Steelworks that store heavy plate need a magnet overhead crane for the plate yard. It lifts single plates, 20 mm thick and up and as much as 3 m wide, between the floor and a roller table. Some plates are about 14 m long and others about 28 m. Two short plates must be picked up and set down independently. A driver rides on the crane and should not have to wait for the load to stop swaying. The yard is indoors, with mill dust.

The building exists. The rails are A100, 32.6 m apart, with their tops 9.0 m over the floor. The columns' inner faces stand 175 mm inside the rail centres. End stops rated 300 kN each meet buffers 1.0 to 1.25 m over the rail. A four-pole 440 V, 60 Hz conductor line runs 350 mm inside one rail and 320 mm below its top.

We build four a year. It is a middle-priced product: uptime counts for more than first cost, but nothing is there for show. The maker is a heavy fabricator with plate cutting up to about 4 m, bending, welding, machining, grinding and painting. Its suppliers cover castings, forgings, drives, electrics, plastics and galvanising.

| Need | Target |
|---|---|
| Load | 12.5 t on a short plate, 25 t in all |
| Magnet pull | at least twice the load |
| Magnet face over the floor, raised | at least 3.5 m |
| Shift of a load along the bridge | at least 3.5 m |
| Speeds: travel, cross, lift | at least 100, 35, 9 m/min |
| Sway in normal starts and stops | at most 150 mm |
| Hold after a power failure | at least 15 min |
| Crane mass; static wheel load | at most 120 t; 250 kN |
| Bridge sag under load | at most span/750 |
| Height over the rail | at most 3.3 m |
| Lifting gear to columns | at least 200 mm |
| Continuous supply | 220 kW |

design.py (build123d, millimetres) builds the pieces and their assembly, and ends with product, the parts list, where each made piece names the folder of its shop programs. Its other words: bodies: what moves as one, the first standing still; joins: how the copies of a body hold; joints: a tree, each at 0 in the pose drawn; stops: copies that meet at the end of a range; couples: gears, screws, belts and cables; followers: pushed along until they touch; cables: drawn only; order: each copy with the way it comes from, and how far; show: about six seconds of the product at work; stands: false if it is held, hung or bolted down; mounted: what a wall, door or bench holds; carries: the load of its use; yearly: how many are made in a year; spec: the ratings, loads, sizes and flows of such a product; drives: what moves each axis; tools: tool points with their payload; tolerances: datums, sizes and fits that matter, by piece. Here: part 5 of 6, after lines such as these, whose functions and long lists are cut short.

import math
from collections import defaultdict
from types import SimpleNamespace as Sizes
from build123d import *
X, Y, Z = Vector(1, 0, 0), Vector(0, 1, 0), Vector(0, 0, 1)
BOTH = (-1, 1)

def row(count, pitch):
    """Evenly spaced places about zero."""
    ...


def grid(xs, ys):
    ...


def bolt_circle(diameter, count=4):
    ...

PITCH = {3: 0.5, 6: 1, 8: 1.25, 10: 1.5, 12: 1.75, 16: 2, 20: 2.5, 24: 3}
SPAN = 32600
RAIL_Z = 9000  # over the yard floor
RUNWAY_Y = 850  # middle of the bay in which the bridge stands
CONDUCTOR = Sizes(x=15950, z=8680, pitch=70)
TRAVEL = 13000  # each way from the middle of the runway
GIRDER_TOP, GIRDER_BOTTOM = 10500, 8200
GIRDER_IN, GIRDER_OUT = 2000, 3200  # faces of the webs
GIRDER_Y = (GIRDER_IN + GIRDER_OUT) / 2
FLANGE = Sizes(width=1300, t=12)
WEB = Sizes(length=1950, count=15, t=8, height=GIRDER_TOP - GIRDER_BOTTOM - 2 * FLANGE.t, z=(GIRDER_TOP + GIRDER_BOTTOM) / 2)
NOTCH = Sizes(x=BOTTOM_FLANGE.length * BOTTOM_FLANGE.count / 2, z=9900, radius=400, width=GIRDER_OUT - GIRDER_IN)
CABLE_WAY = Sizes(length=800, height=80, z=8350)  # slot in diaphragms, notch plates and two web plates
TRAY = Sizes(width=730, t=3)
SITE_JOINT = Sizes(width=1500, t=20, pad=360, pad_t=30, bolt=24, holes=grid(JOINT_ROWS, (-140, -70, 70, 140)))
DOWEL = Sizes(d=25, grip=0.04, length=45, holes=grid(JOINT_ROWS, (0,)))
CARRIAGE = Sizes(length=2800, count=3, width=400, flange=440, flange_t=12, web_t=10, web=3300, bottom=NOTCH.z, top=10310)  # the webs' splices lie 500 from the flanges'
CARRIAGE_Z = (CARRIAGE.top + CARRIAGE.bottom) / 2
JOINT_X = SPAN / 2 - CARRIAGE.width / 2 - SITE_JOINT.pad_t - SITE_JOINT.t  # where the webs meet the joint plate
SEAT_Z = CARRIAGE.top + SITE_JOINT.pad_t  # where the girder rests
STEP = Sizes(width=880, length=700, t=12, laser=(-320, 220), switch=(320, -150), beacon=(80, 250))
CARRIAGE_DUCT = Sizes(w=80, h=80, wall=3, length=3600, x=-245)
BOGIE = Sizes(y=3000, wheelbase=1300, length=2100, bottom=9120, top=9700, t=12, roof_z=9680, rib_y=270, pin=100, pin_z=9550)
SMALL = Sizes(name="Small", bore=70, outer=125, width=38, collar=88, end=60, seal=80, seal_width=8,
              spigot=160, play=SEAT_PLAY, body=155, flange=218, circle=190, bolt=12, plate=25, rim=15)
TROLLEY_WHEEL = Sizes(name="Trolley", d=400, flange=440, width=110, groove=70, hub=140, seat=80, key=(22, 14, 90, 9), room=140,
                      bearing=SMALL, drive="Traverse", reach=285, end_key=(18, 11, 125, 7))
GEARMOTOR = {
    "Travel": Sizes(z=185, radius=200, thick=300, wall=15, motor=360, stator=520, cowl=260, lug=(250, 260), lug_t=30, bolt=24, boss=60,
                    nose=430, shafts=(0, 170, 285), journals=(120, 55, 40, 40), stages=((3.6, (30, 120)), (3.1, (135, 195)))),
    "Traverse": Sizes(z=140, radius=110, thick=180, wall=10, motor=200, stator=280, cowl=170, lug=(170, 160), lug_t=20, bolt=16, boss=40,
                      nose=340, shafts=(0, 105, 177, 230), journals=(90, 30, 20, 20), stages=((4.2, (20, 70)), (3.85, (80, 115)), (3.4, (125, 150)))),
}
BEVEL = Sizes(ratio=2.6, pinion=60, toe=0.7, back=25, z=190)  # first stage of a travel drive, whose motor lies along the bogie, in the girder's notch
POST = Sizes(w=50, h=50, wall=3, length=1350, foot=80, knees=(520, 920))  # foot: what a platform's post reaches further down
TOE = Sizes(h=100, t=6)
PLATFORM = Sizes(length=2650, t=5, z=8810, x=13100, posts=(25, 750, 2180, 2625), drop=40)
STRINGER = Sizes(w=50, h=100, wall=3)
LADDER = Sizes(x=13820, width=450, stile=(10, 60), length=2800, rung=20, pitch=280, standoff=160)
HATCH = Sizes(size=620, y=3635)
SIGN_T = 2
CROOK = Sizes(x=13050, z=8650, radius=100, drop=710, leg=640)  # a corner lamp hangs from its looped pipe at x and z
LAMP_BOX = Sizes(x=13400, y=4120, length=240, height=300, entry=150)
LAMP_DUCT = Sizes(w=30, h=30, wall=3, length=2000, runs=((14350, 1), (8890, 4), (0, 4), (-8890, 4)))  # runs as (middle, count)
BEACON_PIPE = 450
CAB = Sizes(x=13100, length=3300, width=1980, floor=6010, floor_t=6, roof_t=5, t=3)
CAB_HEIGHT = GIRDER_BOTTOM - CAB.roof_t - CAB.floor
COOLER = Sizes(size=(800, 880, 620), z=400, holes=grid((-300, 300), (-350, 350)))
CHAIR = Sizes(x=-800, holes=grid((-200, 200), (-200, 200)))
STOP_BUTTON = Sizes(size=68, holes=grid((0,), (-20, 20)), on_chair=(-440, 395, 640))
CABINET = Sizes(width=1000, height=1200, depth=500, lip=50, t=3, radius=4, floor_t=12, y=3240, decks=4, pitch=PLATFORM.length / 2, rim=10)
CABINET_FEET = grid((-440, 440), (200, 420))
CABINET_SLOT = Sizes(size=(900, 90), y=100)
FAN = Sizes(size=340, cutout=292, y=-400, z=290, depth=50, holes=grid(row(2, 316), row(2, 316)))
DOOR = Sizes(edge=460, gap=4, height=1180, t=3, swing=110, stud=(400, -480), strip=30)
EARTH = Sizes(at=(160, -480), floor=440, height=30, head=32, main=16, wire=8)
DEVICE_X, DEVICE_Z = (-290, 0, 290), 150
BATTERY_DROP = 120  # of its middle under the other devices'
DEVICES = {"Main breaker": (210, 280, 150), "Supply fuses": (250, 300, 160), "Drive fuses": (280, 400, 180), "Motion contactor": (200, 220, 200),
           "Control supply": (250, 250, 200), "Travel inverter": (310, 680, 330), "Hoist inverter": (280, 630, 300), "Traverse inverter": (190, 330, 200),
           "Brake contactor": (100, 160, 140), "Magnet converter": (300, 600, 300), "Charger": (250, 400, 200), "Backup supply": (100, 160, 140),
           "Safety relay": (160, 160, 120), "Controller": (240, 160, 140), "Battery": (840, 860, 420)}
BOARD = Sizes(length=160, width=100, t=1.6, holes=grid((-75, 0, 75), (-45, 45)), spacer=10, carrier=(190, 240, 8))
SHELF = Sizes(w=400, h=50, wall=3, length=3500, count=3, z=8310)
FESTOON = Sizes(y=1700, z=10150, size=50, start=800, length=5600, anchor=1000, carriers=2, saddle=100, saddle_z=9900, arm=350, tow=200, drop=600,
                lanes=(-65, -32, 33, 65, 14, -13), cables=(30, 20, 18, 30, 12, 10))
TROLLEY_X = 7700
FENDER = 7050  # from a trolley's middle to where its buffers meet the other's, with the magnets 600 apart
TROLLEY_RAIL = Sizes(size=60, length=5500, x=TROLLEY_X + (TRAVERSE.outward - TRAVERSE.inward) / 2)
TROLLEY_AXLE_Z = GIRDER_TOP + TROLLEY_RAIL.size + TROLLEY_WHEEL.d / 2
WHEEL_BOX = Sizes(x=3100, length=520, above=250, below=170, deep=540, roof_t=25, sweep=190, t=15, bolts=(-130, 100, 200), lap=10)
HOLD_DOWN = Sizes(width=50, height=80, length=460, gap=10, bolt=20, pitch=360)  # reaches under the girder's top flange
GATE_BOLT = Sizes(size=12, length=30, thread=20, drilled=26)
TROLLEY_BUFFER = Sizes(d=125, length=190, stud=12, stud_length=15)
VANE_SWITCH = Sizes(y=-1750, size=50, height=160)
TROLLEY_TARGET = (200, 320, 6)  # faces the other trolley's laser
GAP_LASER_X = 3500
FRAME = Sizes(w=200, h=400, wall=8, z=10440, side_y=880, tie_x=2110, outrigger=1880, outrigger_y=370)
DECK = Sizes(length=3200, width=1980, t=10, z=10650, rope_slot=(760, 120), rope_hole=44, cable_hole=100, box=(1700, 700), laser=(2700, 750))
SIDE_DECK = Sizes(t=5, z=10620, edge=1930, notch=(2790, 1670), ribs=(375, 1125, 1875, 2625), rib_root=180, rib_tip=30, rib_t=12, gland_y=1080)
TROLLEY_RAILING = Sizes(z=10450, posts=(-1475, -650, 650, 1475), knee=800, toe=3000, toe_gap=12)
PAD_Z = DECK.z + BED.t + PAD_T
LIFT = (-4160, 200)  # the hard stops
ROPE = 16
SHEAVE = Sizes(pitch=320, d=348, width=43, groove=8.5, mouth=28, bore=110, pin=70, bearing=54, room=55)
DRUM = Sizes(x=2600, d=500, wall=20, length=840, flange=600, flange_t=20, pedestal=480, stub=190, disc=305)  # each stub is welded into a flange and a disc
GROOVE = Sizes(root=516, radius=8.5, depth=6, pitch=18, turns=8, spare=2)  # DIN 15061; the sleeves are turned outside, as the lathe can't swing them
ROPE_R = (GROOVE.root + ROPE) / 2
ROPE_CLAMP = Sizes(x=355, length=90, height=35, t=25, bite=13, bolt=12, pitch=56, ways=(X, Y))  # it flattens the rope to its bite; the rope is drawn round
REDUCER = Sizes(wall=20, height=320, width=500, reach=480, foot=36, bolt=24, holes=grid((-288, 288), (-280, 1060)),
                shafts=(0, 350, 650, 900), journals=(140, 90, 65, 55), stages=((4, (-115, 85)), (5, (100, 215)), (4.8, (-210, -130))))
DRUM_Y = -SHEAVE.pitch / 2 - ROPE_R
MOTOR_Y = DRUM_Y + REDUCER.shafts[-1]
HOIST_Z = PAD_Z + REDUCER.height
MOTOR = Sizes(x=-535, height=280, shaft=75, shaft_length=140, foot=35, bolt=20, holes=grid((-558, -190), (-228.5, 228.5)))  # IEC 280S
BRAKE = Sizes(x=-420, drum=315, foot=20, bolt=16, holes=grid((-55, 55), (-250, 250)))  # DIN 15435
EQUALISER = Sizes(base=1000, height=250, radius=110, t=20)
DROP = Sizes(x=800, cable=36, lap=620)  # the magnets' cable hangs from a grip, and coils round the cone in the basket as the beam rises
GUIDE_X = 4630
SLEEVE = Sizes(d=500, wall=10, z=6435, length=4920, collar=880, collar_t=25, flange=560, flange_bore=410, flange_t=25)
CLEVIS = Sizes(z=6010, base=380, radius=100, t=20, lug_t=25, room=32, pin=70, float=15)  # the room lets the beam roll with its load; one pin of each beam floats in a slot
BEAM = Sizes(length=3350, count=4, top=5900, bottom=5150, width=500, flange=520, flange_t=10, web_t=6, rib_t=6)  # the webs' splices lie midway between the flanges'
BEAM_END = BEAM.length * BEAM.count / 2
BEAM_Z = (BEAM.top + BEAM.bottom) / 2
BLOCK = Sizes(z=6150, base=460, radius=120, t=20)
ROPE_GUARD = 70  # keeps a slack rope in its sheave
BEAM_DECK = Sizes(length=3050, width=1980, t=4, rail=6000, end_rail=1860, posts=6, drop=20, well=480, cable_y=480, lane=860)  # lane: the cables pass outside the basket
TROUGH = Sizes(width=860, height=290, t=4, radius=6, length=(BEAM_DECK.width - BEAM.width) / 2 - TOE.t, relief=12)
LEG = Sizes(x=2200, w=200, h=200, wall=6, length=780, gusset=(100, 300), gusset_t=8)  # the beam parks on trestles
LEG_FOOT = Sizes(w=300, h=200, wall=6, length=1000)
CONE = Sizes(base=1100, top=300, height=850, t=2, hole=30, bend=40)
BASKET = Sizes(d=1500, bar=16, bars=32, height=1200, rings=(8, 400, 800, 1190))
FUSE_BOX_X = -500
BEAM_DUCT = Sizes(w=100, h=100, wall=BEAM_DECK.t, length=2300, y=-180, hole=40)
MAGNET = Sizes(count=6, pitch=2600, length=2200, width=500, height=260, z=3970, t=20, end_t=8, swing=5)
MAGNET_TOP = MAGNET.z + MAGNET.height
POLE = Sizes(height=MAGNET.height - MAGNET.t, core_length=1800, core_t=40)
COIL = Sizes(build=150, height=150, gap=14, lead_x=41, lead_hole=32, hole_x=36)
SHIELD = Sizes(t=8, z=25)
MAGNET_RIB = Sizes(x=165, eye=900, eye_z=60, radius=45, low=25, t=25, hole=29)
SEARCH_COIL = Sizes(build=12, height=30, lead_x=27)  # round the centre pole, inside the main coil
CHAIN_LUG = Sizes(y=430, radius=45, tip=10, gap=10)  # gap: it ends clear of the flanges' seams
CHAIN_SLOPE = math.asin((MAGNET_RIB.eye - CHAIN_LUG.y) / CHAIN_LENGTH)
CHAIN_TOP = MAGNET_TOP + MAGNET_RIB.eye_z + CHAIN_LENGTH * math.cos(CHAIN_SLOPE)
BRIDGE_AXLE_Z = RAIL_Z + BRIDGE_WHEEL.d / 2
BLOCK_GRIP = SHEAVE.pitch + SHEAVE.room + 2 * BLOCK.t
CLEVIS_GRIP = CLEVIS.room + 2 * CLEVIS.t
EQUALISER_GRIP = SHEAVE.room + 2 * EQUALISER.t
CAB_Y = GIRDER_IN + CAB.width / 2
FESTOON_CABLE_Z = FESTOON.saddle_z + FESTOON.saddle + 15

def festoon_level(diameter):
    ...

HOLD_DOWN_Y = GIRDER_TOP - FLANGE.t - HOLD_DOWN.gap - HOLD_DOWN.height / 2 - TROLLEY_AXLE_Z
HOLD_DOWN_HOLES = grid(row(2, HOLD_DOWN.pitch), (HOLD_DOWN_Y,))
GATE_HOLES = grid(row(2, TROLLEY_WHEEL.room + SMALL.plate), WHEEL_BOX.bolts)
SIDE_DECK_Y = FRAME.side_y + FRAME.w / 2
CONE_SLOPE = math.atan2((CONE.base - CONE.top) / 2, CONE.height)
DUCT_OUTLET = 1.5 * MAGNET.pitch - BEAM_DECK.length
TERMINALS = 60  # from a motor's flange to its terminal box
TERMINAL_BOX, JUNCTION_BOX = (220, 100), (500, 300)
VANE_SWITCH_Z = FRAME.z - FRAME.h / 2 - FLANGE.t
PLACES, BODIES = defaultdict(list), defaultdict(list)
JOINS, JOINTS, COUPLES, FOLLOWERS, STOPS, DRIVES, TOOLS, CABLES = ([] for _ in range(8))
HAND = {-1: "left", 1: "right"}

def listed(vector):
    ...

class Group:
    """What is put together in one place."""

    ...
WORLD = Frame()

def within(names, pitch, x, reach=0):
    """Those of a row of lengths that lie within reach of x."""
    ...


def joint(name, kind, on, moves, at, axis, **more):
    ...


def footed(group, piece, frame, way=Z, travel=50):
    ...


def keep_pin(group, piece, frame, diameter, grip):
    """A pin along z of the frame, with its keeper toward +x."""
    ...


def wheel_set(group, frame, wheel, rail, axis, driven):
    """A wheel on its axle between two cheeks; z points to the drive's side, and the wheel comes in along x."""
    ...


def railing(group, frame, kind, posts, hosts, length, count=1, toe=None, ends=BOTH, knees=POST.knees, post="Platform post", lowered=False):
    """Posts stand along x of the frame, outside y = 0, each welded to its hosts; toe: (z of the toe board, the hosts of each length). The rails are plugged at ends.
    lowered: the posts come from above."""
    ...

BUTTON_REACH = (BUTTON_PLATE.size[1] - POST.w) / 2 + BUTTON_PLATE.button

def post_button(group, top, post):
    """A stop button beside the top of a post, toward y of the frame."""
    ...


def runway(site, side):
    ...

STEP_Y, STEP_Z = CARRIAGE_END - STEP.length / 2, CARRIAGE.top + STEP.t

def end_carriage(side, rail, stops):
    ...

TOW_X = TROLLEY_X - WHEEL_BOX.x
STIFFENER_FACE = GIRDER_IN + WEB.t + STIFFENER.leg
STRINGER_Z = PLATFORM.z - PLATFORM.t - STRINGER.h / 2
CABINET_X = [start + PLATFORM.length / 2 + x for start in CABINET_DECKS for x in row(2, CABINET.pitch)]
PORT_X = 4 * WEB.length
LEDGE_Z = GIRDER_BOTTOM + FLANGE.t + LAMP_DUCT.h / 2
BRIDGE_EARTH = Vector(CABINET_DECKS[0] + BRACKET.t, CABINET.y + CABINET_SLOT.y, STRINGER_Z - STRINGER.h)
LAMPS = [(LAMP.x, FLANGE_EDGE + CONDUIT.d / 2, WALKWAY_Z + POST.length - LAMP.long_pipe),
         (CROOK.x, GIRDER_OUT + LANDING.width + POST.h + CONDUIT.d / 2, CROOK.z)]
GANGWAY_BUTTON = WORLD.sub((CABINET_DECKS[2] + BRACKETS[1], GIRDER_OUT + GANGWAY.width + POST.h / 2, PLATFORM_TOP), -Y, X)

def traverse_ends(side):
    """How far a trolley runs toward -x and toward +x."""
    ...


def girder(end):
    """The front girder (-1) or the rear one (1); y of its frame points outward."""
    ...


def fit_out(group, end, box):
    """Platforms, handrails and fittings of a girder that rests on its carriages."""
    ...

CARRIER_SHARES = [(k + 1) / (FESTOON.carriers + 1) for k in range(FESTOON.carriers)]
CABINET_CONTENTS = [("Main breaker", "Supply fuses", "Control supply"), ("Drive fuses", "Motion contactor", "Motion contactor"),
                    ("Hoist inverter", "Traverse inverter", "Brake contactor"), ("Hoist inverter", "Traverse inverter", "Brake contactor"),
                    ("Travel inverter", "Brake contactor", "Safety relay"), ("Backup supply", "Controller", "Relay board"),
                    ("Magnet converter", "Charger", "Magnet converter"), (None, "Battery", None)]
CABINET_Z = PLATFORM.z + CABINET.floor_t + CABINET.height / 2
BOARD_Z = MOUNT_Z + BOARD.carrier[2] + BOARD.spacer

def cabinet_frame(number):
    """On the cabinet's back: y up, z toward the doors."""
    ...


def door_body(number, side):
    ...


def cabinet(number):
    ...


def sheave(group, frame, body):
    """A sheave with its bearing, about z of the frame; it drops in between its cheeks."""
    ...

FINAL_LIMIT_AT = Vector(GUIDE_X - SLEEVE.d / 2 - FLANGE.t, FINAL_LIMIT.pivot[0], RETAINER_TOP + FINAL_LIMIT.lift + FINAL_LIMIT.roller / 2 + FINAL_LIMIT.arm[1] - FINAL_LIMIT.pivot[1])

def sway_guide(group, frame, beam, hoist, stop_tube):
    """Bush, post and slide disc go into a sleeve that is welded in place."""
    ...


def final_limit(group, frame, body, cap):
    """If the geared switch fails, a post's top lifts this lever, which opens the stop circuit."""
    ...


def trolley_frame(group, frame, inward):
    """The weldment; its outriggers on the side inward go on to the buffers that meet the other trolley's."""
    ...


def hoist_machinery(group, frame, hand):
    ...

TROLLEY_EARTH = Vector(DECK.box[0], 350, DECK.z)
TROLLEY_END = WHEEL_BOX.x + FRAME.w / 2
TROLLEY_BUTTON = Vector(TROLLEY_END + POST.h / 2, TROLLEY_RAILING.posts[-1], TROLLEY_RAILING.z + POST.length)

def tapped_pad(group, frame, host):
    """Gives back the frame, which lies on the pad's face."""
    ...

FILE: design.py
def trolley(side, girders):
    hand = HAND[side]
    group, frame = Group("trolley", f"{hand} trolley"), WORLD.sub((side * TROLLEY_X, 0, 0))
    traverse, hoist, beam = f"{hand} traverse", f"{hand} hoist", f"{hand} beam"
    joint(traverse, "slide", "bridge", group.body, frame.point(0, 0, GIRDER_TOP + TROLLEY_RAIL.size), X, range=traverse_ends(side), lifts_off=True)
    joint(hoist, "slide", group.body, beam, frame.point(0, 0, SLEEVE.z), Z, range=list(LIFT))
    steel, inner, top = trolley_frame(group, frame, -side), frame.sub(x=X * -side), FRAME.z + FRAME.h / 2
    place = WORLD.flat((side * TOW_X, FESTOON.y - FESTOON.tow, FESTOON_CABLE_Z), Y, Z)
    arm = group.put("Tow arm", place, -Z, 100, weld=[steel.crosses[-side]])
    fenders = [inner.sub((FENDER - TROLLEY_BUFFER.length, y, FRAME.z), Y, Z, X) for y in row(2, 2 * FRAME.outrigger_y)]
    group.step([group.copy("Buffer pad", tip.flat((0, 0, -WHEEL_BOX.t / 2)), weld=[host]) for tip, host in zip(fenders, steel.long_arms)], inner.x, 100)
    group.put("Trolley target", fenders[side < 0].flat((0, (FRAME.h + TROLLEY_TARGET[1]) / 2, -FRAME.w / 2)), Z, 100, weld=[steel.long_arms[side < 0]])
    # One laser reads the trolley's place from the end carriage, the other its distance from the other trolley
    lasers = [tapped_pad(group, frame.sub((side * DECK.laser[0], DECK.laser[1], DECK.z + FLANGE.t), Y * -side, X * side), steel.decks[side > 0]),
              tapped_pad(group, frame.sub((-side * GAP_LASER_X, side * FRAME.outrigger_y, top + FLANGE.t), Y * side, X * -side), steel.long_arms[side > 0])]
    vane_pad = tapped_pad(group, frame.sub((-side * WHEEL_BOX.x, VANE_SWITCH.y, VANE_SWITCH_Z), X, -Y, -Z), steel.crosses[-side])
    limit_pad = tapped_pad(group, frame.sub(FINAL_LIMIT_AT, -Y, Z, -X), steel.sleeve)
    group.put("Earth stud", frame.along(TROLLEY_EARTH), Z, 50, weld=steel.decks[1:])
    for way in BOTH:
        r, end = TROLLEY_RAILING, frame.sub((way * TROLLEY_END, 0, TROLLEY_RAILING.z), Y, X * way)
        posts, _ = railing(group, end, "Cross", r.posts, [[steel.crosses[way]]] * len(r.posts), BEAM_DECK.end_rail, 2, knees=(r.knee,), post="Handrail post")
        group.put("Trolley toe board", end.flat((0, -TOE.t / 2, DECK.z + r.toe_gap + TOE.h / 2 - r.z), Y, Z, r.toe), -end.y, 60, weld=posts)
    post_button(group, frame.sub(TROLLEY_BUTTON), posts[-1])
    group.put("Festoon clamp", place, X, 50, glue=[arm])
    group.put("Festoon clamp", frame.flat((DECK.box[0], SIDE_DECK.gland_y, SIDE_DECK.z - SIDE_DECK.t / 2)), Z, 50, glue=[f"Gland deck-{len(PLACES['Gland deck'])}"])
    group.put_all("Trolley buffer", [tip.along((0, 0, 0)) for tip in fenders], inner.x, 50)
    for (way, end), axle in steel.axles.items():
        motor = wheel_set(group, axle, TROLLEY_WHEEL, girders[end].rails[side][way > 0], traverse, way > 0)
        gate = axle.sub((-WHEEL_BOX.length / 2, 0, 0), Z, Y, -X)
        group.put("Wheel gate", gate.flat((0, 0, WHEEL_BOX.t / 2)), gate.z, 100)
        group.bolts(GATE_BOLT.size, GATE_BOLT.length, gate, GATE_HOLES, WHEEL_BOX.t)
        bumper = group.put("Trolley buffer", axle.along((-WHEEL_BOX.length / 2 - WHEEL_BOX.t, 0, 0), -X), -axle.x, 50)
        STOPS.append({"joint": traverse, "at": traverse_ends(side)[way > 0], "between": [bumper, girders[end].stops[side, way]]})
    # Two 3 kW motors at 1750 rpm through 55:1 on 400 mm wheels; one is named for both
    DRIVES.append({"joint": traverse, "by": motor, "rated": 8400, "peak": 12600, "speed": 667, "brake": True})
    motor = hoist_machinery(group, frame, hand)
    # A 45 kW motor at 1180 rpm through 96:1, with the rope on 532 mm, reeved 2:1
    DRIVES.append({"joint": hoist, "by": motor, "rated": 236000, "peak": 354000, "speed": 171, "brake": True})
    for x, stop_tube in zip(row(2, 2 * GUIDE_X), steel.stop_tubes):
        cap = sway_guide(group, frame.sub((x, 0, 0)), beam, hoist, stop_tube)
    final_limit(group, limit_pad, f"{hand} final limit", cap)
    footed(group, "Junction box", frame.sub((*DECK.box, DECK.z)))
    footed(group, "Cable grip", frame.sub((DROP.x, 0, DECK.z)), travel=700)
    footed(group, "Vane switch", vane_pad, -Z)
    for pad in lasers:
        footed(group, "Distance laser", pad)
    return group, steel.axles.values()


def hold_down(site, axle):
    """Bolted on once the trolley stands on its rails."""
    h, cheek = HOLD_DOWN, TROLLEY_WHEEL.room / 2
    site.put("Hold-down bar", axle.flat((0, HOLD_DOWN_Y, cheek - h.width / 2), Z, Y, h.length), -Z, 300)
    site.bolts(h.bolt, 65, axle, HOLD_DOWN_HOLES, cheek + SMALL.plate)


def magnet(frame, body):
    """The frame lies in the middle of the yoke's top."""
    group, m = Group("magnet", body), MAGNET
    pole_z = -m.t - POLE.height / 2
    yoke = group.put("Magnet yoke", frame.flat((0, 0, -m.t / 2), Y, X), Z, 100)
    group.put_all("Magnet rib", [frame.flat((x, 0, 0), Y, Z) for x in row(2, 2 * MAGNET_RIB.x)], Z, 100, weld=[yoke])
    core = group.put("Centre pole", frame.flat((0, 0, pole_z), Y, Z), -Z, 100, weld=[yoke])
    poles = group.put_all("Outer pole", [frame.flat((x, 0, pole_z), Y, Z) for x in row(2, m.width - m.t)], -Z, 300, weld=[yoke])
    ends = group.put_all("Magnet end", [frame.flat((0, y, pole_z), X, Z) for y in row(2, m.length - m.end_t)], -Z, 300, weld=[yoke, *poles])
    group.put("Flux sensor", frame.flat((0, 0, SEARCH_COIL.height / 2 - m.t - COIL.height), Y, X), -Z, 300, glue=[core])
    group.put("Magnet coil", frame.flat((0, 0, -m.t - COIL.height / 2), Y, X), -Z, 300, glue=[yoke])  # potting resin fills the room round it
    group.put("Coil shield", frame.flat((0, 0, SHIELD.z - m.height), Y, X), -Z, 100, weld=[core, *poles, *ends])
    footed(group, "Terminal box", frame.sub((0, BEAM_DECK.cable_y, 0)))
    return group


STATIONS = row(MAGNET.count, MAGNET.pitch)
BEAM_DECK_Z = BEAM.top + BEAM_DECK.t
BEAM_EARTH = Vector(FUSE_BOX_X - 200, 0, BEAM_DECK_Z)


def beam_platform(group, frame, top, webs):
    d, decks, troughs, ribs, faces = BEAM_DECK, {}, {}, {}, {}
    posts = row(d.posts, (d.rail - POST.w) / (d.posts - 1))
    for side in BOTH:
        half = frame.sub(x=X * side)
        x = d.length - TROUGH.width / 2
        for end in BOTH:
            troughs[side, end] = group.put("Deck trough", frame.flat((side * x, end * BEAM.width / 2, BEAM.top - TROUGH.height), X * end, Y * end), Y * end, 100, weld=within(webs[end], BEAM.length, side * x))
            ribs[side, end] = [group.put("Deck rib", half.flat((u, end * BEAM.width / 2, BEAM.top), Y * end, Z), Y * end, 100, weld=within(webs[end], BEAM.length, side * u))
                               for u in posts[d.posts // 2:-1]]
        decks[side] = group.put("Beam deck", half.flat((d.length / 2, 0, BEAM.top + d.t / 2)), Z, 500,
                                weld=[troughs[side, -1], troughs[side, 1], *ribs[side, -1], *ribs[side, 1], *within(top, BEAM.length, side * x), *decks.values()])
        group.put("Grommet", half.along((MAGNET.pitch / 2, d.lane, BEAM.top + d.t / 2)), Z, 20)
        for end in BOTH:
            faces[side, end] = group.put("Trough end", half.flat((x, end * (d.width - TOE.t) / 2, BEAM.top - TROUGH.height / 2), X, Z), Y * end, 100, weld=[troughs[side, end], decks[side]])
    for side in BOTH:
        railing(group, frame.sub((side * d.length, 0, BEAM.top - d.drop), Y, X * side), "Cross", row(2, d.end_rail - POST.w), [[troughs[side, end]] for end in BOTH], d.end_rail)
    for end in BOTH:
        hosts = [[name] for name in (faces[-1, end], *ribs[-1, end][::-1], *ribs[1, end], faces[1, end])]
        railing(group, frame.sub((0, end * d.width / 2, BEAM.top - d.drop), y=Y * end), "Beam", posts, hosts, d.rail, toe=(d.drop + d.t + TOE.h / 2, [list(decks.values())]))
    group.put("Tapped pad", frame.flat((FUSE_BOX_X, 0, BEAM_DECK_Z + FLANGE.t / 2)), Z, 100, weld=[decks[-1]])
    group.put("Earth stud", frame.along(BEAM_EARTH), Z, 50, weld=[decks[-1]])
    group.put("Cable cone", frame.along((DROP.x, 0, BEAM_DECK_Z + CONE.height), -Z, -X), Z, 1400, weld=[decks[1]])
    basket, middle = Group("basket", group.body), frame.sub((DROP.x, 0, BEAM_DECK_Z))
    hoops = basket.put_row("Basket hoop", [middle.along((0, 0, BASKET.rings[0]), Z, X * side) for side in BOTH], Z, 100, [[decks[1]]] * 2)
    bars = {side: [basket.put("Basket bar", middle.along((x, y, 0)), Vector(x, y).normalized(), 50, weld=[hoop])
                   for x, y in bolt_circle(BASKET.d + 2 * BASKET.bar, BASKET.bars) if y * side > 0] for side, hoop in zip(BOTH, hoops)}
    for z in BASKET.rings[1:]:
        basket.put_row("Basket hoop", [middle.along((0, 0, z), Z, X * side) for side in BOTH], Z, 400, list(bars.values()))
    group.fit(basket, Z, 1400)


def spreader_beam(side):
    hand = HAND[side]
    group, frame, b = Group("beam", f"{hand} beam"), WORLD.sub((side * TROLLEY_X, 0, 0)), BEAM
    spans = row(b.count, b.length)
    top = group.put_row("Beam flange", [frame.flat((x, 0, b.top - b.flange_t / 2)) for x in spans], Z, 100)
    cheeks = [DRUM.x + x + u for x, u in grid(row(2, SHEAVE.pitch), row(2, SHEAVE.room + BLOCK.t))]  # a diaphragm under each leads its load into the webs
    ribs = {x: group.copy("Beam diaphragm", frame.flat((x, 0, BEAM_Z), Y, Z), weld=within(top, b.length, x)) for x in (*STATIONS[1:-1], *cheeks, *(-x for x in cheeks), *row(2, 2 * GUIDE_X))}
    group.step(list(ribs.values()), -Z, 100)
    plates = [("Beam end web", b.length / 2), *[("Beam web", b.length)] * (b.count - 1), ("Beam end web", b.length / 2)]
    webs = {end: group.put_web(plates, frame.sub((0, end * (b.width - b.web_t) / 2, BEAM_Z), X, Z, Y * end), top, b.length, ribs) for end in BOTH}
    bottom = group.put_row("Beam flange", [frame.flat((x, 0, b.bottom + b.flange_t / 2)) for x in spans], -Z, 100, [webs[-1][k:k + 2] + webs[1][k:k + 2] for k in range(b.count)])
    lugs = {}
    for end in BOTH:
        k, half = 0 if end < 0 else -1, frame.sub(x=X * end)
        group.put("Beam end plate", half.flat((BEAM_END + b.rib_t / 2, 0, BEAM_Z), Y, Z), half.x, 100, weld=[top[k], bottom[k], webs[-1][k], webs[1][k]])
        for x, u in grid(STATIONS, row(2, 2 * MAGNET_RIB.x)):
            lugs[x, u, end] = group.put("Chain lug", frame.flat((x + u, end * CHAIN_LUG.y, CHAIN_TOP), Y * end, Z), Y * end, 100, weld=within(webs[end], b.length, x + u))
        group.put_all("Block cheek", [half.flat((x, 0, BLOCK.z), Y, Z) for x in cheeks], Z, 100, weld=within(top, b.length, end * DRUM.x))
        group.put_all("Rope guard", [half.flat((DRUM.x + x, 0, b.top + ROPE_GUARD / 2), X, Z) for x in row(2, SHEAVE.pitch)], Z, 400, weld=within(top, b.length, end * DRUM.x))
        group.put("Post lug" if end > 0 else "Slotted post lug", half.flat((GUIDE_X, 0, CLEVIS.z), X, Z), Z, 100, weld=[top[k]])
        host = within(bottom, b.length, end * LEG.x)
        leg = group.put("Parking leg", half.along((LEG.x, 0, b.bottom), -Z), -Z, 100, weld=host)
        group.put_all("Leg gusset", [half.flat((LEG.x + way * LEG.w / 2, 0, b.bottom), X * way, Z) for way in BOTH], -Z, 900, weld=[leg, *host])
        group.put("Parking skid", half.flat((LEG.x, 0, b.bottom - LEG.length - LEG_FOOT.h / 2), X, Z, LEG_FOOT.length), -Z, 100, weld=[leg])
        group.put("Beam duct", half.along((BEAM_DECK.length, BEAM_DUCT.y, b.top + BEAM_DUCT.h / 2), X, Y), Z, 100, weld=[top[k]])
        group.put("Grommet", half.along((BEAM_DECK.length + DUCT_OUTLET, BEAM_DUCT.y + (BEAM_DUCT.w - BEAM_DUCT.wall) / 2, b.top + BEAM_DUCT.h / 2), Y), Y, 20)
    group.put("Beam board", frame.flat((0, -(b.width + SIGN_T) / 2, BEAM_Z - 40), X, Z), -Y, 100, weld=within(webs[-1], b.length, 0))
    beam_platform(group, frame, top, webs)
    sheaves = []
    for x in row(2, 2 * DRUM.x):
        for u in row(2, SHEAVE.pitch):
            sheaves.append(sheave(group, frame.sub((x + u, 0, BLOCK.z), -Z, Y, X), f"{hand} sheave {len(sheaves) + 1}"))
        keep_pin(group, "Block axle", frame.sub((x, 0, BLOCK.z), -Z, Y, X * -math.copysign(1, x)), SHEAVE.pin, BLOCK_GRIP)
    footed(group, "Magnet fuse box", frame.sub((FUSE_BOX_X, 0, BEAM_DECK_Z + FLANGE.t)))
    TOOLS.append({"on": bottom[1], "at": listed(frame.point(0, 0, MAGNET.z)), "payload_kg": 12500})
    return group, lugs


def hang_magnets(site, side, lugs):
    """Each magnet dangles on four chains."""
    beam, eye_z = f"{HAND[side]} beam", MAGNET_TOP + MAGNET_RIB.eye_z
    for number, x in enumerate(STATIONS, 1):
        body, frame = f"{HAND[side]} magnet {number}", WORLD.sub((side * TROLLEY_X + x, 0, 0))
        site.fit(magnet(frame.sub((0, 0, MAGNET_TOP)), body), -Z, 500)
        chains = [site.copy("Chain sling", frame.along((u, end * CHAIN_LUG.y, CHAIN_TOP), Vector(0, -end * math.sin(CHAIN_SLOPE), math.cos(CHAIN_SLOPE)), X), linked=[lugs[x, u, end]])
                  for end in BOTH for u in row(2, 2 * MAGNET_RIB.x)]
        site.steps.append({"put": chains, "in_place": "opened"})  # by their shackles
        joint(f"{body} swing", "ball", beam, body, frame.point(0, 0, eye_z), Z, range=[-MAGNET.swing, MAGNET.swing], slack=True)


def erect():
    site = Group("site", "runway")
    tracks = {side: runway(site, side) for side in BOTH}
    joint("travel", "slide", "runway", "bridge", (0, 0, RAIL_Z), Y, range=[RUNWAY_Y - TRAVEL, RUNWAY_Y + TRAVEL], lifts_off=True)
    pads = {}
    for side in BOTH:
        carriage, motors, pads[side] = end_carriage(side, *tracks[side])
        site.fit(carriage, Z, 1500)
    # Four 18.5 kW motors at 1760 rpm through 29:1 on 630 mm wheels; one is named for all
    DRIVES.append({"joint": "travel", "by": motors[0], "rated": 35000, "peak": 52000, "speed": 2000, "brake": True})
    girders, site.body = {}, "bridge"
    for end in BOTH:
        group, girders[end] = girder(end)
        site.fit(group, Z, 5000)
        for side in BOTH:
            corner = WORLD.sub((side * SPAN / 2, end * GIRDER_Y, 0), X * side)
            faces = corner.sub((0, 0, SEAT_Z + SITE_JOINT.t), Y, X), corner.sub((JOINT_X - SPAN / 2, 0, CARRIAGE_Z), Y, Z, -X)
            for face, pad in zip(faces, pads[side][end]):
                site.put_all("Joint dowel", [face.along((x, y, 0)) for x, y in DOWEL.holes], face.z, DOWEL.length + 5, press=[pad])
                site.bolts(SITE_JOINT.bolt, 45, face, SITE_JOINT.holes, 0)
        fit_out(site, end, girders[end])
    site.steps.sort(key=lambda step: any(name.rpartition("-")[0] in ("Top rail plug", "Knee rail plug", "Conduit plug", "Duct bush", "Festoon clamp") for name in step.get("put", ())))  # once the welding is done
    for number, x in enumerate(CABINET_X):
        site.fit(cabinet(number), Y, 400)
        site.bolts(8, 16, WORLD.sub((x, CABINET.y, PLATFORM.z), z=-Z), CABINET_FEET, PLATFORM.t)
    for side in BOTH:
        group, axles = trolley(side, girders)
        site.fit(group, Z, 6000)
        site.body = group.body
        for axle in axles:
            hold_down(site, axle)
        group, lugs = spreader_beam(side)
        site.fit(group, -Z, 1500)
        site.body = group.body
        for x in row(2, 2 * GUIDE_X):
            keep_pin(site, "Post pin", WORLD.sub((side * TROLLEY_X + x, 0, CLEVIS.z), -Z, X, Y), CLEVIS.pin, CLEVIS_GRIP)
        hang_magnets(site, side, lugs)
    return site.steps


ORDER = erect()


# Ropes and cables, which go in last; fixed cables are clipped to the steel every 400, and the clips are left off

BEND = 3.5  # radius, in cable diameters


def knot(body, at, way):
    return [body, listed(at), listed(Vector(way).normalized())]


def rounded(d, body, corners, frame=WORLD):
    """Knots along straight runs, with a bend at each corner."""
    points = [frame.point(*corner) for corner in corners]
    knots = [knot(body, points[0], points[1] - points[0])]
    for a, b, c in zip(points, points[1:], points[2:]):
        into, out = (b - a).normalized(), (c - b).normalized()
        reach = max(BEND * d * math.tan(math.radians(into.get_angle(out)) / 2), d)
        knots += [knot(body, b - into * reach, into), knot(body, b + out * reach, out)]
    return knots + [knot(body, points[-1], points[-1] - points[-2])]


def cable(d, knots, finish="black rubber"):
    CABLES.append({"d": d, "finish": finish, "through": knots})


def lay(d, body, corners, frame=WORLD):
    cable(d, rounded(d, body, corners, frame))


def terminal(piece, d, offset=0, copy=0):
    """From a device's terminals down through the cabinet's floor to the shelf."""
    if piece == "Cabinet fan":
        x, y, z = CABINET_X[copy] - (CABINET.width - FAN.depth) / 2 + offset, CABINET.y + CABINET_SLOT.y, CABINET_Z + FAN.y
        return [(x, CABINET.y + FAN.z - FAN.cutout / 2 + 5, z), (x, y, z), (x + 50, y, z - 100), (x + 50, y, SHELF.z + d / 2 + 1)]
    number, x = [(n, x) for n, contents in enumerate(CABINET_CONTENTS) for x, name in zip(DEVICE_X, contents) if name == piece][copy]
    x, y, z = CABINET_X[number] - x + offset, CABINET.y + CABINET_SLOT.y, CABINET_Z + DEVICE_Z
    if piece in DEVICES:
        return [(x, y, z - DEVICES[piece][1] / 2 - BATTERY_DROP * (piece == "Battery")), (x, y, SHELF.z + d / 2 + 1)]
    mouth = CABINET.y + BOARD_Z + BOARD.t + 5
    return [(x, mouth, z - BOARD.width / 2), (x, mouth, z - 150), (x, y, z - 300), (x, y, SHELF.z + d / 2 + 1)]


def link(d, start, end, lane=0):
    """From one device to another, along a lane of the shelf."""
    a, b = terminal(start[0], d, *start[1:]), terminal(end[0], d, *end[1:])
    (x0, y, z), x1 = a[-1], b[-1][0]
    swerve = math.copysign(400, x1 - x0)
    lay(d, "bridge", a + [(x0 + swerve, y + lane, z), (x1 - swerve, y + lane, z)] * bool(lane) + b[::-1])


def through_girder(d, source, lane, x):
    """From a device through the port in the outer web, and inside the rear girder as far as x."""
    corners = terminal(source[0], d, *source[1:])
    start, y, z = corners[-1]
    return corners + [(PORT_X + lane, y + abs(PORT_X + lane - start) / 25, z), (PORT_X + lane, GIRDER_Y + lane, z), (x, GIRDER_Y + lane, z)]


DUCT_Z = CARRIAGE.bottom - CARRIAGE_DUCT.h / 2
RISER_X = NOTCH.x + 110


def up_the_notch(d, source, lane, side, z):
    return through_girder(d, source, lane, side * RISER_X) + [(side * RISER_X, GIRDER_Y + lane, z)]


def through_duct(d, source, lane, side, place, y):
    """On through the duct under an end carriage as far as y; place: across and up in the duct."""
    x, z = side * (SPAN / 2 + CARRIAGE_DUCT.x + place[0]), DUCT_Z + place[1]
    return up_the_notch(d, source, lane, side, z - 300) + [(side * (RISER_X + 300), GIRDER_Y + lane, z), (x, GIRDER_Y + lane, z), (x, y, z)]


def down_the_post(top, z):
    """From a stop button over its post's top, and down the post's far side to z."""
    corners = [top.point(0, y, 25) for y in (BUTTON_REACH - STOP_BUTTON.size / 2, -POST.w / 2 - 5)]
    return corners + [Vector(corners[1].X, corners[1].Y, z)]


BOARD_TERMINALS = dict(zip(("supply", "mains", "battery", "warning", "enable", "cab horn", "left horn", "right horn"), (-60, -45, -30, -15, 15, 30, 45, 60)))


def board_socket(name):
    return "Relay board", -BOARD_TERMINALS[name]


def daisy_chain(d, devices):
    for start, end in zip(devices, devices[1:]):
        link(d, (start[0], start[1] + d + 1, *start[2:]), end)


def wire_power():
    """Full-size cables join breaker, contactors and fuse boards; every thinner branch from these starts at a fuse."""
    collector = NOTCH.x + FLANGE.t + 275
    lay(50, "bridge", through_girder(50, ("Main breaker", 75), 0, collector) + [(collector, GIRDER_Y, CONDUCTOR.z - 140)])
    link(42, ("Main breaker", -22), ("Supply fuses", -40))
    link(42, ("Main breaker", 24), ("Motion contactor", 50, 1))
    link(42, ("Motion contactor", -50, 1), ("Motion contactor", 50, 0))
    link(42, ("Motion contactor", -50, 0), ("Drive fuses", -30))
    link(12, ("Supply fuses", -100), ("Control supply", -100))
    link(10, ("Supply fuses", 100), ("Charger", -100), -120)
    link(36, ("Drive fuses", 115), ("Travel inverter", -130), 60)
    for k in (0, 1):
        link(30, ("Drive fuses", 40 + 34 * k), ("Hoist inverter", 100, k), 100 + 32 * k)
        link(14, ("Drive fuses", -65 - 16 * k), ("Traverse inverter", 50, k), -85 - 16 * k)
        link(8, ("Traverse inverter", 30, k), ("Brake contactor", -8, k))
        link(8, ("Hoist inverter", -120, k), ("Brake contactor", -20, k))
        link(24, ("Supply fuses", 20 + 40 * k), ("Magnet converter", -90, k), 205 + 26 * k)
        link(24, ("Charger", 120 * k - 60), ("Magnet converter", 40, k))
    for k in range(3):
        link(10, ("Drive fuses", -110 - 12 * k), ("Brake contactor", 10, k), (150 + 12 * k) * bool(k))
    link(10, ("Brake contactor", -20, 2), ("Travel inverter", -100))
    link(30, ("Charger", 0), ("Battery", 0), 60)
    link(8, ("Battery", -200), ("Backup supply", 30), 100)
    daisy_chain(7, [("Control supply", -40), *(("Cabinet fan", 0, k) for k in range(len(CABINET_X)))])


def wire_controls():
    inverters = [(name, k) for k in (0, 1) for name in ("Traverse inverter", "Hoist inverter")]
    daisy_chain(7, [*((name, -60, k) for name, k in inverters), ("Travel inverter", 140), ("Controller", 105),
                    ("Magnet converter", -135, 1), ("Charger", 90), ("Magnet converter", -135, 0)])
    link(8, ("Backup supply", -10), ("Controller", -110))
    link(8, ("Backup supply", -30), board_socket("supply"))
    link(8, ("Control supply", 80), board_socket("mains"), -70)
    link(8, ("Charger", -115), board_socket("battery"), -70)
    link(8, ("Controller", -100), board_socket("warning"))
    link(8, ("Controller", -90), board_socket("enable"))
    link(8, ("Control supply", 100), ("Safety relay", -72), -60)
    for k in (0, 1):
        link(8, ("Safety relay", -62 + 10 * k), ("Motion contactor", 90, k), -50 + 10 * k)
    daisy_chain(7, [*((name, -80, k) for name, k in inverters), ("Safety relay", -42), ("Travel inverter", 128)])
    link(7, ("Safety relay", 72), ("Controller", 70))
    post, tail = down_the_post(GANGWAY_BUTTON, STRINGER_Z - STRINGER.h), terminal("Safety relay", 8, 45)[::-1]
    x, y = post[-1].X, tail[0][1]
    lay(8, "bridge", post + [(x, y, post[-1].Z), (x, y, tail[0][2])] + tail)
    hatch, ceiling = LADDER.x - HATCH.size / 2 + 30, GIRDER_BOTTOM - 60
    cooler, floor = CAB.floor + CAB_HEIGHT / 2 + COOLER.z, CAB.floor + 12
    for d, source, lane, drop, rest in [
        *((d, source, lane, floor, [(hatch, CAB_Y + lane, floor), (CAB.x + CHAIR.x + 250, CAB_Y + lane, floor)])
          for d, source, lane in ((16, ("Controller", 90), -20), (10, ("Safety relay", 58), -40), (8, board_socket("cab horn"), -55))),
        (10, ("Control supply", 50), 0, ceiling, [(hatch, CAB_Y, ceiling), (CAB.x + 1500, CAB_Y, ceiling), (CAB.x + 1500, CAB_Y, cooler), (CAB.x + CAB.length / 2, CAB_Y, cooler)]),
    ]:
        corners = terminal(source[0], d, *source[1:])
        (x, _, z), y = corners[-1], GIRDER_OUT + SHELF.w - 10 + lane
        lay(d, "bridge", corners + [(x + 400, y, z), (hatch, y, z), (hatch, y, drop), *rest])
    x, y, z = STOP_BUTTON.on_chair  # a short lead goes from the button into the console
    lay(8, "bridge", [(x + reach, y, z + 20) for reach in (STOP_BUTTON.size / 2, 40)], WORLD.sub((CAB.x + CHAIR.x, CAB_Y, CAB.floor)))


def earth(d, body, corners, frame=WORLD, more=()):
    cable(d, rounded(d, body, corners, frame) + list(more), "green plastic")


def wire_earth():
    """The supply's earth core goes to a stud on the bridge and on every cabinet; thinner wires bond the doors, trolleys and beams."""
    def tail(number, side):
        stud = cabinet_frame(number).point(*EARTH.at, CABINET.t + EARTH.height) + X * side * (EARTH.main / 2 + 0.5)
        return [stud, Vector(stud.X, BRIDGE_EARTH.Y, stud.Z), Vector(stud.X, BRIDGE_EARTH.Y, SHELF.z + EARTH.main / 2 + 1)]

    start, (x, y, _) = terminal("Main breaker", EARTH.main, -90)
    earth(EARTH.main, "bridge", [start, (x, y, BRIDGE_EARTH.Z), BRIDGE_EARTH + X * EARTH.height])
    for number in range(len(CABINET_X)):
        earth(EARTH.main, "bridge", (tail(number - 1, 1) if number else terminal("Main breaker", EARTH.main, -70)) + tail(number, -1)[::-1])
        frame, (x, y), loop = cabinet_frame(number), DOOR.stud, DOOR.stud[1] + 150
        for side in BOTH:
            earth(EARTH.wire, "bridge", [(side * 6, EARTH.height - CABINET.height / 2, EARTH.floor), (side * 6, loop, EARTH.floor), (side * x / 2, loop, EARTH.floor)], frame,
                  [knot(door_body(number, side), frame.point(side * (x - EARTH.head / 2), y, CABINET.depth - EARTH.height + 5), frame.x * side)])
    for side, hand in HAND.items():
        frame = WORLD.sub((side * TROLLEY_X, 0, 0))
        for body, stud, box in (("trolley", TROLLEY_EARTH, (DECK.box[0], DECK.box[1] - JUNCTION_BOX[0] / 2)), ("beam", BEAM_EARTH, (FUSE_BOX_X - 60, 0))):
            earth(EARTH.wire, f"{hand} {body}", [(*box, stud.Z + 100), stud + Z * 100, stud + Z * EARTH.height], frame)

def wire_bridge_end(side):
    gear, wheel_y = GEARMOTOR["Travel"], BOGIE.y + BOGIE.wheelbase / 2
    half = gear.motor / 4  # of the terminal box
    box_x, box_y, box_z = SPAN / 2 - gear.z - BEVEL.z, wheel_y - gear.nose - TERMINALS - half, BRIDGE_AXLE_Z + 0.62 * gear.motor
    for d, offset, lane, place in ((22, 0, 150, (-22, -22)), (9, 40, 210, (-22, 22))):  # motor with brake; encoder
        x, y = side * (box_x + offset), box_y + offset
        lane += 120 * (side < 0)
        rear = up_the_notch(d, ("Travel inverter", 45 * side + offset / 2 + 21), lane, side, box_z)
        lay(d, "bridge", rear + [(side * (box_x - half - back), y, box_z) for back in (100, 0)])
        front = through_duct(d, ("Travel inverter", 45 * side + offset / 2 - 21), lane - 28, side, place, -GIRDER_Y - offset)
        lay(d, "bridge", front + [(x, half - box_y + back, box_z) for back in (100, 0)])
    riser_y = STEP.length / 2 - STEP_Y + 80
    for k, (source, (x, y), back, z) in enumerate(((("Controller", 30 * side), STEP.laser, 30, 60), (board_socket(f"{HAND[side]} horn"), STEP.beacon, 75, BEACON_PIPE + 55),
                                                   (("Travel inverter", 108 + 6 * side), STEP.switch, 40, 60))):
        corners = through_duct(8, source, -130 - 15 * k - 50 * (side < 0), side, (12 * k - 2, 25), riser_y + 12 * k)
        y0, z0, outside = *corners[-1][1:], side * (SPAN / 2 - CARRIAGE.flange / 2 - 100)
        x, y = side * (SPAN / 2 + x), back - STEP_Y - y
        lay(8, "bridge", corners + [(outside, y0, z0), (outside, y0, STEP_Z + 5), (x, y0 - 60, STEP_Z + 5), (x, y + 110, STEP_Z + 5), (x, y + 40, STEP_Z + z), (x, y, STEP_Z + z)])


def wire_lamps():
    """Through the ducts on the front girder's bottom flange, from lamp to lamp; a corner lamp's lead runs from its box through the crook."""
    ledge_y, ledge_z, entry = -GIRDER_OUT - LAMP_DUCT.w / 2, LEDGE_Z, PLATFORM.z + LAMP_BOX.entry

    def to_lamp(side, way):
        x, y, z = side * LAMPS[0][0] + way * 65, -LAMPS[0][1], LAMPS[0][2] - 110
        riser, level = x + way * 60, max(z + 120, ledge_z + 80)
        return [(riser, ledge_y, ledge_z), (riser, ledge_y, level), (riser, min(y, ledge_y - 90), level), (riser, y, z), (x, y, z)]

    def to_box(side, way):
        riser, y = side * (PLATFORM.x - POST.h - 12) + way * 6, side * way * 25 - LAMP_BOX.y
        return [(riser, ledge_y, ledge_z), (riser, ledge_y, entry), (riser, y, entry), (side * (LAMP_BOX.x - LAMP_BOX.length / 2), y, entry)]

    stations = [(to_box, 1), (to_lamp, 1), (to_lamp, -1), (to_box, -1)]
    feed = through_duct(10, ("Control supply", 20), -110, 1, (20, -25), 100 - GIRDER_OUT)
    x, y, z = feed[-1]
    lay(10, "bridge", feed + [(x - 300, y, z), (RISER_X, y, z - 250), (RISER_X, y, ledge_z), (RISER_X, ledge_y, ledge_z)] + to_box(1, 1))
    for (start, here), (end, there) in zip(stations, stations[1:]):
        lay(10, "bridge", start(here, -1)[::-1] + end(there, 1))
    c, y = CROOK, -LAMPS[1][1]
    leg, top = c.x + 2 * c.radius, c.z + c.drop
    for side in BOTH:
        frame = WORLD.sub(x=X * side)
        lead = rounded(8, "bridge", [(LAMP_BOX.x, -LAMP_BOX.y - 60, entry), (LAMP_BOX.x, y, entry), (LAMP_BOX.x, y, c.z), (leg, y, c.z), (leg, y, top)], frame)
        cable(8, lead + [knot("bridge", frame.point(x, y, z), way) for x, z, way in ((c.x + c.radius, top + c.radius, -frame.x), (c.x, top, -Z), (c.x, c.z, -Z))])


def wire_festoon(side):
    frame, f, copy = WORLD.sub(x=X * side), FESTOON, (side + 1) // 2
    body = f"{HAND[side]} trolley"
    feeds = (("Hoist inverter", 0, copy), ("Traverse inverter", 0, copy), ("Controller", -70 + 20 * copy), ("Magnet converter", 100, copy), ("Brake contactor", -38, copy),
             ("Safety relay", 20 * copy))
    for k, (d, source, lane) in enumerate(zip(f.cables, feeds, f.lanes)):
        x, y, z, port_z = side * (330 - 50 * k), f.y + lane, festoon_level(d), 2 * WEB.z - CABLE_WAY.z
        corners, tray = through_girder(d, source, -350 + 26 * k + 290 * copy, x), STIFFENER_FACE + TRAY.t + d / 2 + 1
        knots = rounded(d, "bridge", corners + [(x, tray, SHELF.z + 300), (x, tray, port_z), (x, y, port_z), (side * (f.start - 100), y, z), (side * (f.anchor + 10), y, z)])
        for number, share in enumerate(CARRIER_SHARES, 1):
            carrier, middle, r = f"{HAND[side]} carrier {number}", f.anchor + share * (TOW_X - f.anchor), z - f.saddle_z
            knots += [knot(knots[-1][0], Vector(knots[-1][1]) + frame.way((r, 0, -r)), -Z), knot(knots[-1][0], Vector(knots[-1][1]) + frame.way((r, 0, -f.drop)), -Z),
                      knot(carrier, frame.point(middle - r, y, z - f.drop), Z), knot(carrier, frame.point(middle - r, y, z - r), Z), knot(carrier, frame.point(middle, y, z), frame.x)]
        tow, edge = y - f.tow, SIDE_DECK_Y + d / 2 + 1
        knots += [knot(carrier, frame.point(middle + r, y, z - r), -Z), knot(carrier, frame.point(middle + r, y, z - f.drop), -Z)]
        riser, level, box = side * (TOW_X + 400 - 50 * k), FRAME.z - 180 + 32 * k, side * TROLLEY_X + DECK.box[0]
        gland, entry = SIDE_DECK.gland_y + z - FESTOON_CABLE_Z, DECK.z + 100 + 32 * k
        cable(d, knots + rounded(d, body, [(side * (TOW_X - 125), tow, z - f.drop), (side * (TOW_X - 125), tow, z), (riser, tow, z), (riser, edge, z), (riser, edge, level),
                                           (box - side * 500, edge, level), (box + lane, gland, level), (box + lane, gland, entry), (box + lane / 2, DECK.box[1] + JUNCTION_BOX[0] / 2, entry)]))


def wire_trolley(side):
    frame, body = WORLD.sub((side * TROLLEY_X, 0, 0)), f"{HAND[side]} trolley"
    left, right, low, deck = DECK.box[0] - 60, DECK.box[0] + 60, DECK.z + 40, DECK.z + 20
    edge, pin_y, pin_z = DECK.width / 2, SHEAVE.pitch / 2 + EQUALISER_GRIP / 2 + 25, DECK.z + EQUALISER.height
    gear, laser = GEARMOTOR["Traverse"], (DECK.laser[1], low + 46)
    box_x, box_y = WHEEL_BOX.x - gear.shafts[-1] - 0.75 * gear.motor, GIRDER_IN - gear.z - gear.thick - 110

    def along_edge(y, z, x):
        return [(left, y, z), (left - 200, y, z), (left - 500, edge, z), (x, edge, z)]

    def to_traverse_motor(end):
        return [(box_x - 120, end * 900, deck), (box_x - 120, end * box_y, TROLLEY_AXLE_Z), (box_x, end * box_y, TROLLEY_AXLE_Z)]

    def to_deck_end(end, lane):
        """As far as the strip between the drum's pedestal and the toe board."""
        y = 915 + lane
        start = [(right, y, deck), (right + 150, y, flat)] if end > 0 else along_edge(920, low + 58 + lane, -1300) + [(-1600, y, flat)]
        return start + [(end * (WHEEL_BOX.x + 20 + lane), y, flat)]

    def then(corners, y, *rest):
        return corners + [(corners[-1][0], y, flat), *rest]

    flat, outside, under, arm = DECK.z + 6, -side * (TROLLEY_END + 20), VANE_SWITCH_Z - 40, side * FRAME.outrigger_y
    switch, over_collar = FINAL_LIMIT_AT + Vector(-40, 0, -40), FRAME.z + FRAME.h / 2 + SLEEVE.collar_t + 25
    for d, corners in [
        (8, then(to_deck_end(-side, 0), arm, (-side * (GAP_LASER_X - 220), arm, flat), *((-side * (GAP_LASER_X - x), arm, flat + 50) for x in (120, 30)))),  # laser toward the other trolley
        (8, then(to_deck_end(-side, 10), -900, (outside, -900, flat), (outside, -900, under), *((-side * WHEEL_BOX.x, y, under) for y in (-1200, VANE_SWITCH.y + VANE_SWITCH.size / 2)))),  # vane switch
        (8, then(to_deck_end(1, 20), 300, (switch.X - 300, 300, flat), (switch.X, 300, over_collar), (switch.X, switch.Y, over_collar), switch)),  # final limit switch
        (8, then(to_deck_end(1, 30), TROLLEY_BUTTON.Y - POST.w / 2 - 5, *down_the_post(WORLD.sub(TROLLEY_BUTTON), flat)[::-1])),  # stop button
        (30, along_edge(920, low, MOTOR.x - 375) + [(MOTOR.x - 375, MOTOR_Y + 340, low + 140), (MOTOR.x - 375, MOTOR_Y + 340, HOIST_Z - 60)]),  # hoist motor
        (9, along_edge(920, low + 22, MOTOR.x - 990) + [(MOTOR.x - 990, MOTOR_Y, low), (MOTOR.x - 990, MOTOR_Y, HOIST_Z - 55)]),  # its encoder
        (8, along_edge(920, low + 34, -DRUM.x) + [(-DRUM.x, pin_y + 60, deck), (-DRUM.x, pin_y + 60, pin_z), (-DRUM.x, pin_y, pin_z)]),  # load pins
        (8, [(right, 540, deck), (DRUM.x, 540, deck), (DRUM.x, pin_y + 60, deck), (DRUM.x, pin_y + 60, pin_z), (DRUM.x, pin_y, pin_z)]),
        (12, [(x, MOTOR_Y + 385, PAD_Z + BRAKE.foot + 16) for x in (left, BRAKE.x + 75)]),  # brake thruster
        (8, [(left, 620, deck), (400, 620, deck), (400, DRUM_Y + REDUCER.shafts[1], deck), (400, DRUM_Y + REDUCER.shafts[1], HOIST_Z - 60)]),  # geared limit switch
        (8, ([(right, *laser)] if side > 0 else along_edge(920, laser[1], 100 - DRUM.x) + [(100 - DRUM.x, *laser)]) + [(side * (DECK.laser[0] - 30), *laser)]),  # laser
        (14, [(right, 480, deck), (right + 320, 480, deck), (right + 320, -900, deck)] + to_traverse_motor(-1)),
        (14, [(right, 900, deck)] + to_traverse_motor(1)),
    ]:
        lay(d, body, corners, frame)


def wire_drop(side):
    """From the trolley's junction box through the grip, once round the cone and once round the basket's floor, and out between two bars to the fuse box."""
    frame, beam, d = WORLD.sub((side * TROLLEY_X + DROP.x, 0, 0)), f"{HAND[side]} beam", DROP.cable
    box, fuses, sill = DECK.box[0] - 60 - DROP.x, FUSE_BOX_X + 60 - DROP.x, BEAM_DECK_Z + BASKET.bar + d
    knots = rounded(d, f"{HAND[side]} trolley", [(box, 500, DECK.z + 240), (box - 200, 500, DECK.z + 240), (300, 0, HOIST_Z), (0, 0, HOIST_Z), (0, 0, DECK.z - 100)], frame)
    knots.append(knot(beam, frame.point(0, 0, BEAM_DECK_Z + 2 * CONE.height), -Z))
    for k in range(1, 16):
        a, height = math.pi + k * math.pi / 4, CONE.height * min((9 - k) / 7, 1.2)
        radius, fall = (CONE.base / 2 - height * math.tan(CONE_SLOPE) + d, CONE.height / 7) if height > 0 else (DROP.lap, 0)
        out, round_about = Vector(math.cos(a), math.sin(a)), Vector(-math.sin(a), math.cos(a))
        knots.append(knot(beam, frame.origin + out * radius + Z * (BEAM_DECK_Z + max(height, d / 2 + 1)), round_about * radius * math.pi / 4 + (out * math.tan(CONE_SLOPE) - Z) * fall))
    cable(d, knots + rounded(d, beam, [(-DROP.lap, 200, sill), (-DROP.lap, 0, sill), (fuses, 0, sill)], frame))


def wire_beam(side):
    hand = HAND[side]
    frame, body = WORLD.sub((side * TROLLEY_X, 0, 0)), f"{hand} beam"
    y, edge, z, face = BEAM_DECK.cable_y, BEAM_DECK.lane, BEAM.top + BEAM_DUCT.h / 2, JUNCTION_BOX[0] / 2
    for number, station in enumerate(STATIONS, 1):
        way, x, lid = math.copysign(1, station), abs(station), MAGNET_TOP + TERMINAL_BOX[1]
        half, box = frame.sub(x=X * way), way * FUSE_BOX_X
        corners = [(box + 30, face, z + 30), (box + 30, edge, z + 30), (x, edge, z + 30), (x, edge, BEAM.top - 150), (x, y, BEAM.bottom + 150)]
        if x > BEAM_DECK.length:
            shift = 20 * (x > 2 * MAGNET.pitch)
            lane = BEAM_DUCT.y - 12 - shift
            corners = [(box + 45 - shift, -face, z), (box + 45 - shift, -edge - shift, z), (BEAM_DECK.length - 200 + shift, -edge - shift, z),
                       (BEAM_DECK.length - 100 + shift, lane, z), (x, lane, z), (x, y, z)]
        cable(16, rounded(16, body, corners + [(x, y, BEAM.bottom)], half) + [knot(body, half.point(x, y - 260, lid + 450), -Z),
              knot(f"{hand} magnet {number}", half.point(x, y, lid + 60), -Z), knot(f"{hand} magnet {number}", half.point(x, y, lid), -Z)])
        for lead in row(2, 10):  # from the terminal box through the yoke to the coil
            lay(6, f"{hand} magnet {number}", [(STATIONS[number - 1] + COIL.lead_x, y + lead, MAGNET_TOP - depth) for depth in (0, MAGNET.t)], frame)
        lay(5, f"{hand} magnet {number}", [(STATIONS[number - 1] + SEARCH_COIL.lead_x, y, MAGNET_TOP - depth) for depth in (0, MAGNET.t + COIL.height - SEARCH_COIL.height)], frame)


def reeve(side, x):
    """One rope: two clamps, drum, sheave, equaliser, the other sheave, the drum again, and two more clamps."""
    frame, trolley_body, beam = WORLD.sub((side * TROLLEY_X + x, 0, 0)), f"{HAND[side]} trolley", f"{HAND[side]} beam"
    r, top = SHEAVE.pitch / 2, DECK.z + EQUALISER.height

    def half(end):
        knots, eighths = [], 8 * GROOVE.turns
        for k in range(eighths + 7, -1, -1):
            a, along, radius = k * math.pi / 4, r + GROOVE.pitch * k / 8, ROPE_R if k < eighths + 2 else (DRUM.d + ROPE) / 2
            if k > eighths:
                along = min(ROPE_CLAMP.x, along + (k - eighths) * ROPE)
            knots.append(knot(f"{HAND[side]} drums" if k else trolley_body, frame.point(end * along, DRUM_Y + radius * math.cos(a), HOIST_Z + radius * math.sin(a)), (0, math.sin(a), -math.cos(a))))
        return knots + [knot(body, frame.point(end * r, y, z), way) for body, y, z, way in
                        ((beam, -r, BLOCK.z, -Z), (beam, 0, BLOCK.z - r, Y), (beam, r, BLOCK.z, Z), (trolley_body, r, top, Z))]

    back = [knot(body, at, -Vector(way)) for body, at, way in half(1)[::-1]]
    cable(ROPE, half(-1) + [knot(trolley_body, frame.point(0, r, top + r), X)] + back, "dark steel")


def wire_and_reeve():
    wire_power()
    wire_controls()
    wire_earth()
    wire_lamps()
    for side in BOTH:
        for run in (wire_bridge_end, wire_festoon, wire_trolley, wire_drop, wire_beam):
            run(side)
        for x in row(2, 2 * DRUM.x):
            reeve(side, x)


wire_and_reeve()

# Pieces: what each is made of, or bought as

YELLOW, GREY = "#f0b400 paint", "#7d8580 paint"
S355, S235 = "structural steel S355", "mild steel S235"


def made(material, finish, names):
    return {name: {"folder": name.lower().replace(" ", "_").replace("-", "_"), "material": material, "finish": finish} for name in names.split(", ")}


def bought(name, material, finish, kilograms, threads=()):
    return {"bought": name, "material": material, "finish": finish, "grams": round(1000 * kilograms, 1), **({"threads": list(threads)} if threads else {})}


def thread(male, size, centres, start, end, pitch=None):
    return [{"male": male, "d": size, "pitch": pitch or PITCH[size], "from": [x, y, start], "to": [x, y, end]} for x, y in centres]


def switchgear(name, kilograms):
    return bought(name, "steel DC01", "dark grey paint", kilograms)


def gearmotor_parts(drive, name, finish, kilograms):
    iron, gear = ("cast iron", finish), ("case-hardening steel 16MnCr5", "bright steel")
    parts = {"gear case": iron, "hollow shaft": gear, "slow shaft": gear, "fast shaft": gear, "motor": iron,
             "rotor": ("steel C45", "bright steel"), "brake": (S235, "zinc steel"), "encoder": ("aluminium 6061-T6", "black paint")}
    return {f"{drive} {part}": bought(name, *look, mass) for (part, look), mass in zip(parts.items(), kilograms)}


BEARING_STEEL = ("bearing steel 100Cr6", "bright steel")
HEAVY_BEARING = "sealed spherical roller bearing BS2-2226, 130 x 230 x 75"
LARGE_BEARING = "sealed spherical roller bearing BS2-2220, 100 x 180 x 55"
SMALL_BEARING = "sealed spherical roller bearing BS2-2214, 70 x 125 x 38"
SHEAVE_BEARING = "sealed double-row roller bearing SL04 5014 PP, 70 x 110 x 54"
TRAVEL_UNIT = "shaft-mounted brake motor with three-stage helical-bevel gearbox, 440 V 18.5 kW 1760 rpm, 29:1, brake 200 N m, thermistors, encoder, rubber-bushed torque lug"
TRAVERSE_UNIT = "shaft-mounted brake motor with three-stage helical gearbox, 440 V 3 kW 1750 rpm, 55:1, brake 32 N m, thermistors, encoder, rubber-bushed torque lug"
REDUCER_UNIT = "three-stage helical reducer 96:1, 50 kN m, two output ends, with four-cam geared limit switch"
MOTOR_UNIT = "vector-duty motor IEC 280S B3, 440 V 45 kW 1180 rpm, class H, with thermostats and encoder"
SWITCH_UNIT = "two-step cross-lever limit switch 24 V 3 A"
FINAL_LIMIT_UNIT = "roller-lever limit switch with spring return, 2 NC with positive opening, 24 V 3 A"
DOOR_HINGE_UNIT = "weld-on cabinet hinge 16 x 80 with a stop at 110 degrees"
LOCK_UNIT = "quarter-turn cabinet lock M22 x 18, cam 45, for an 8 mm square key"
GATE_UNIT = "self-closing safety gate 1200 x 600 with spring hinge"
HINGE_UNIT = "weld-on hinge 20 x 120 with a fast pin"
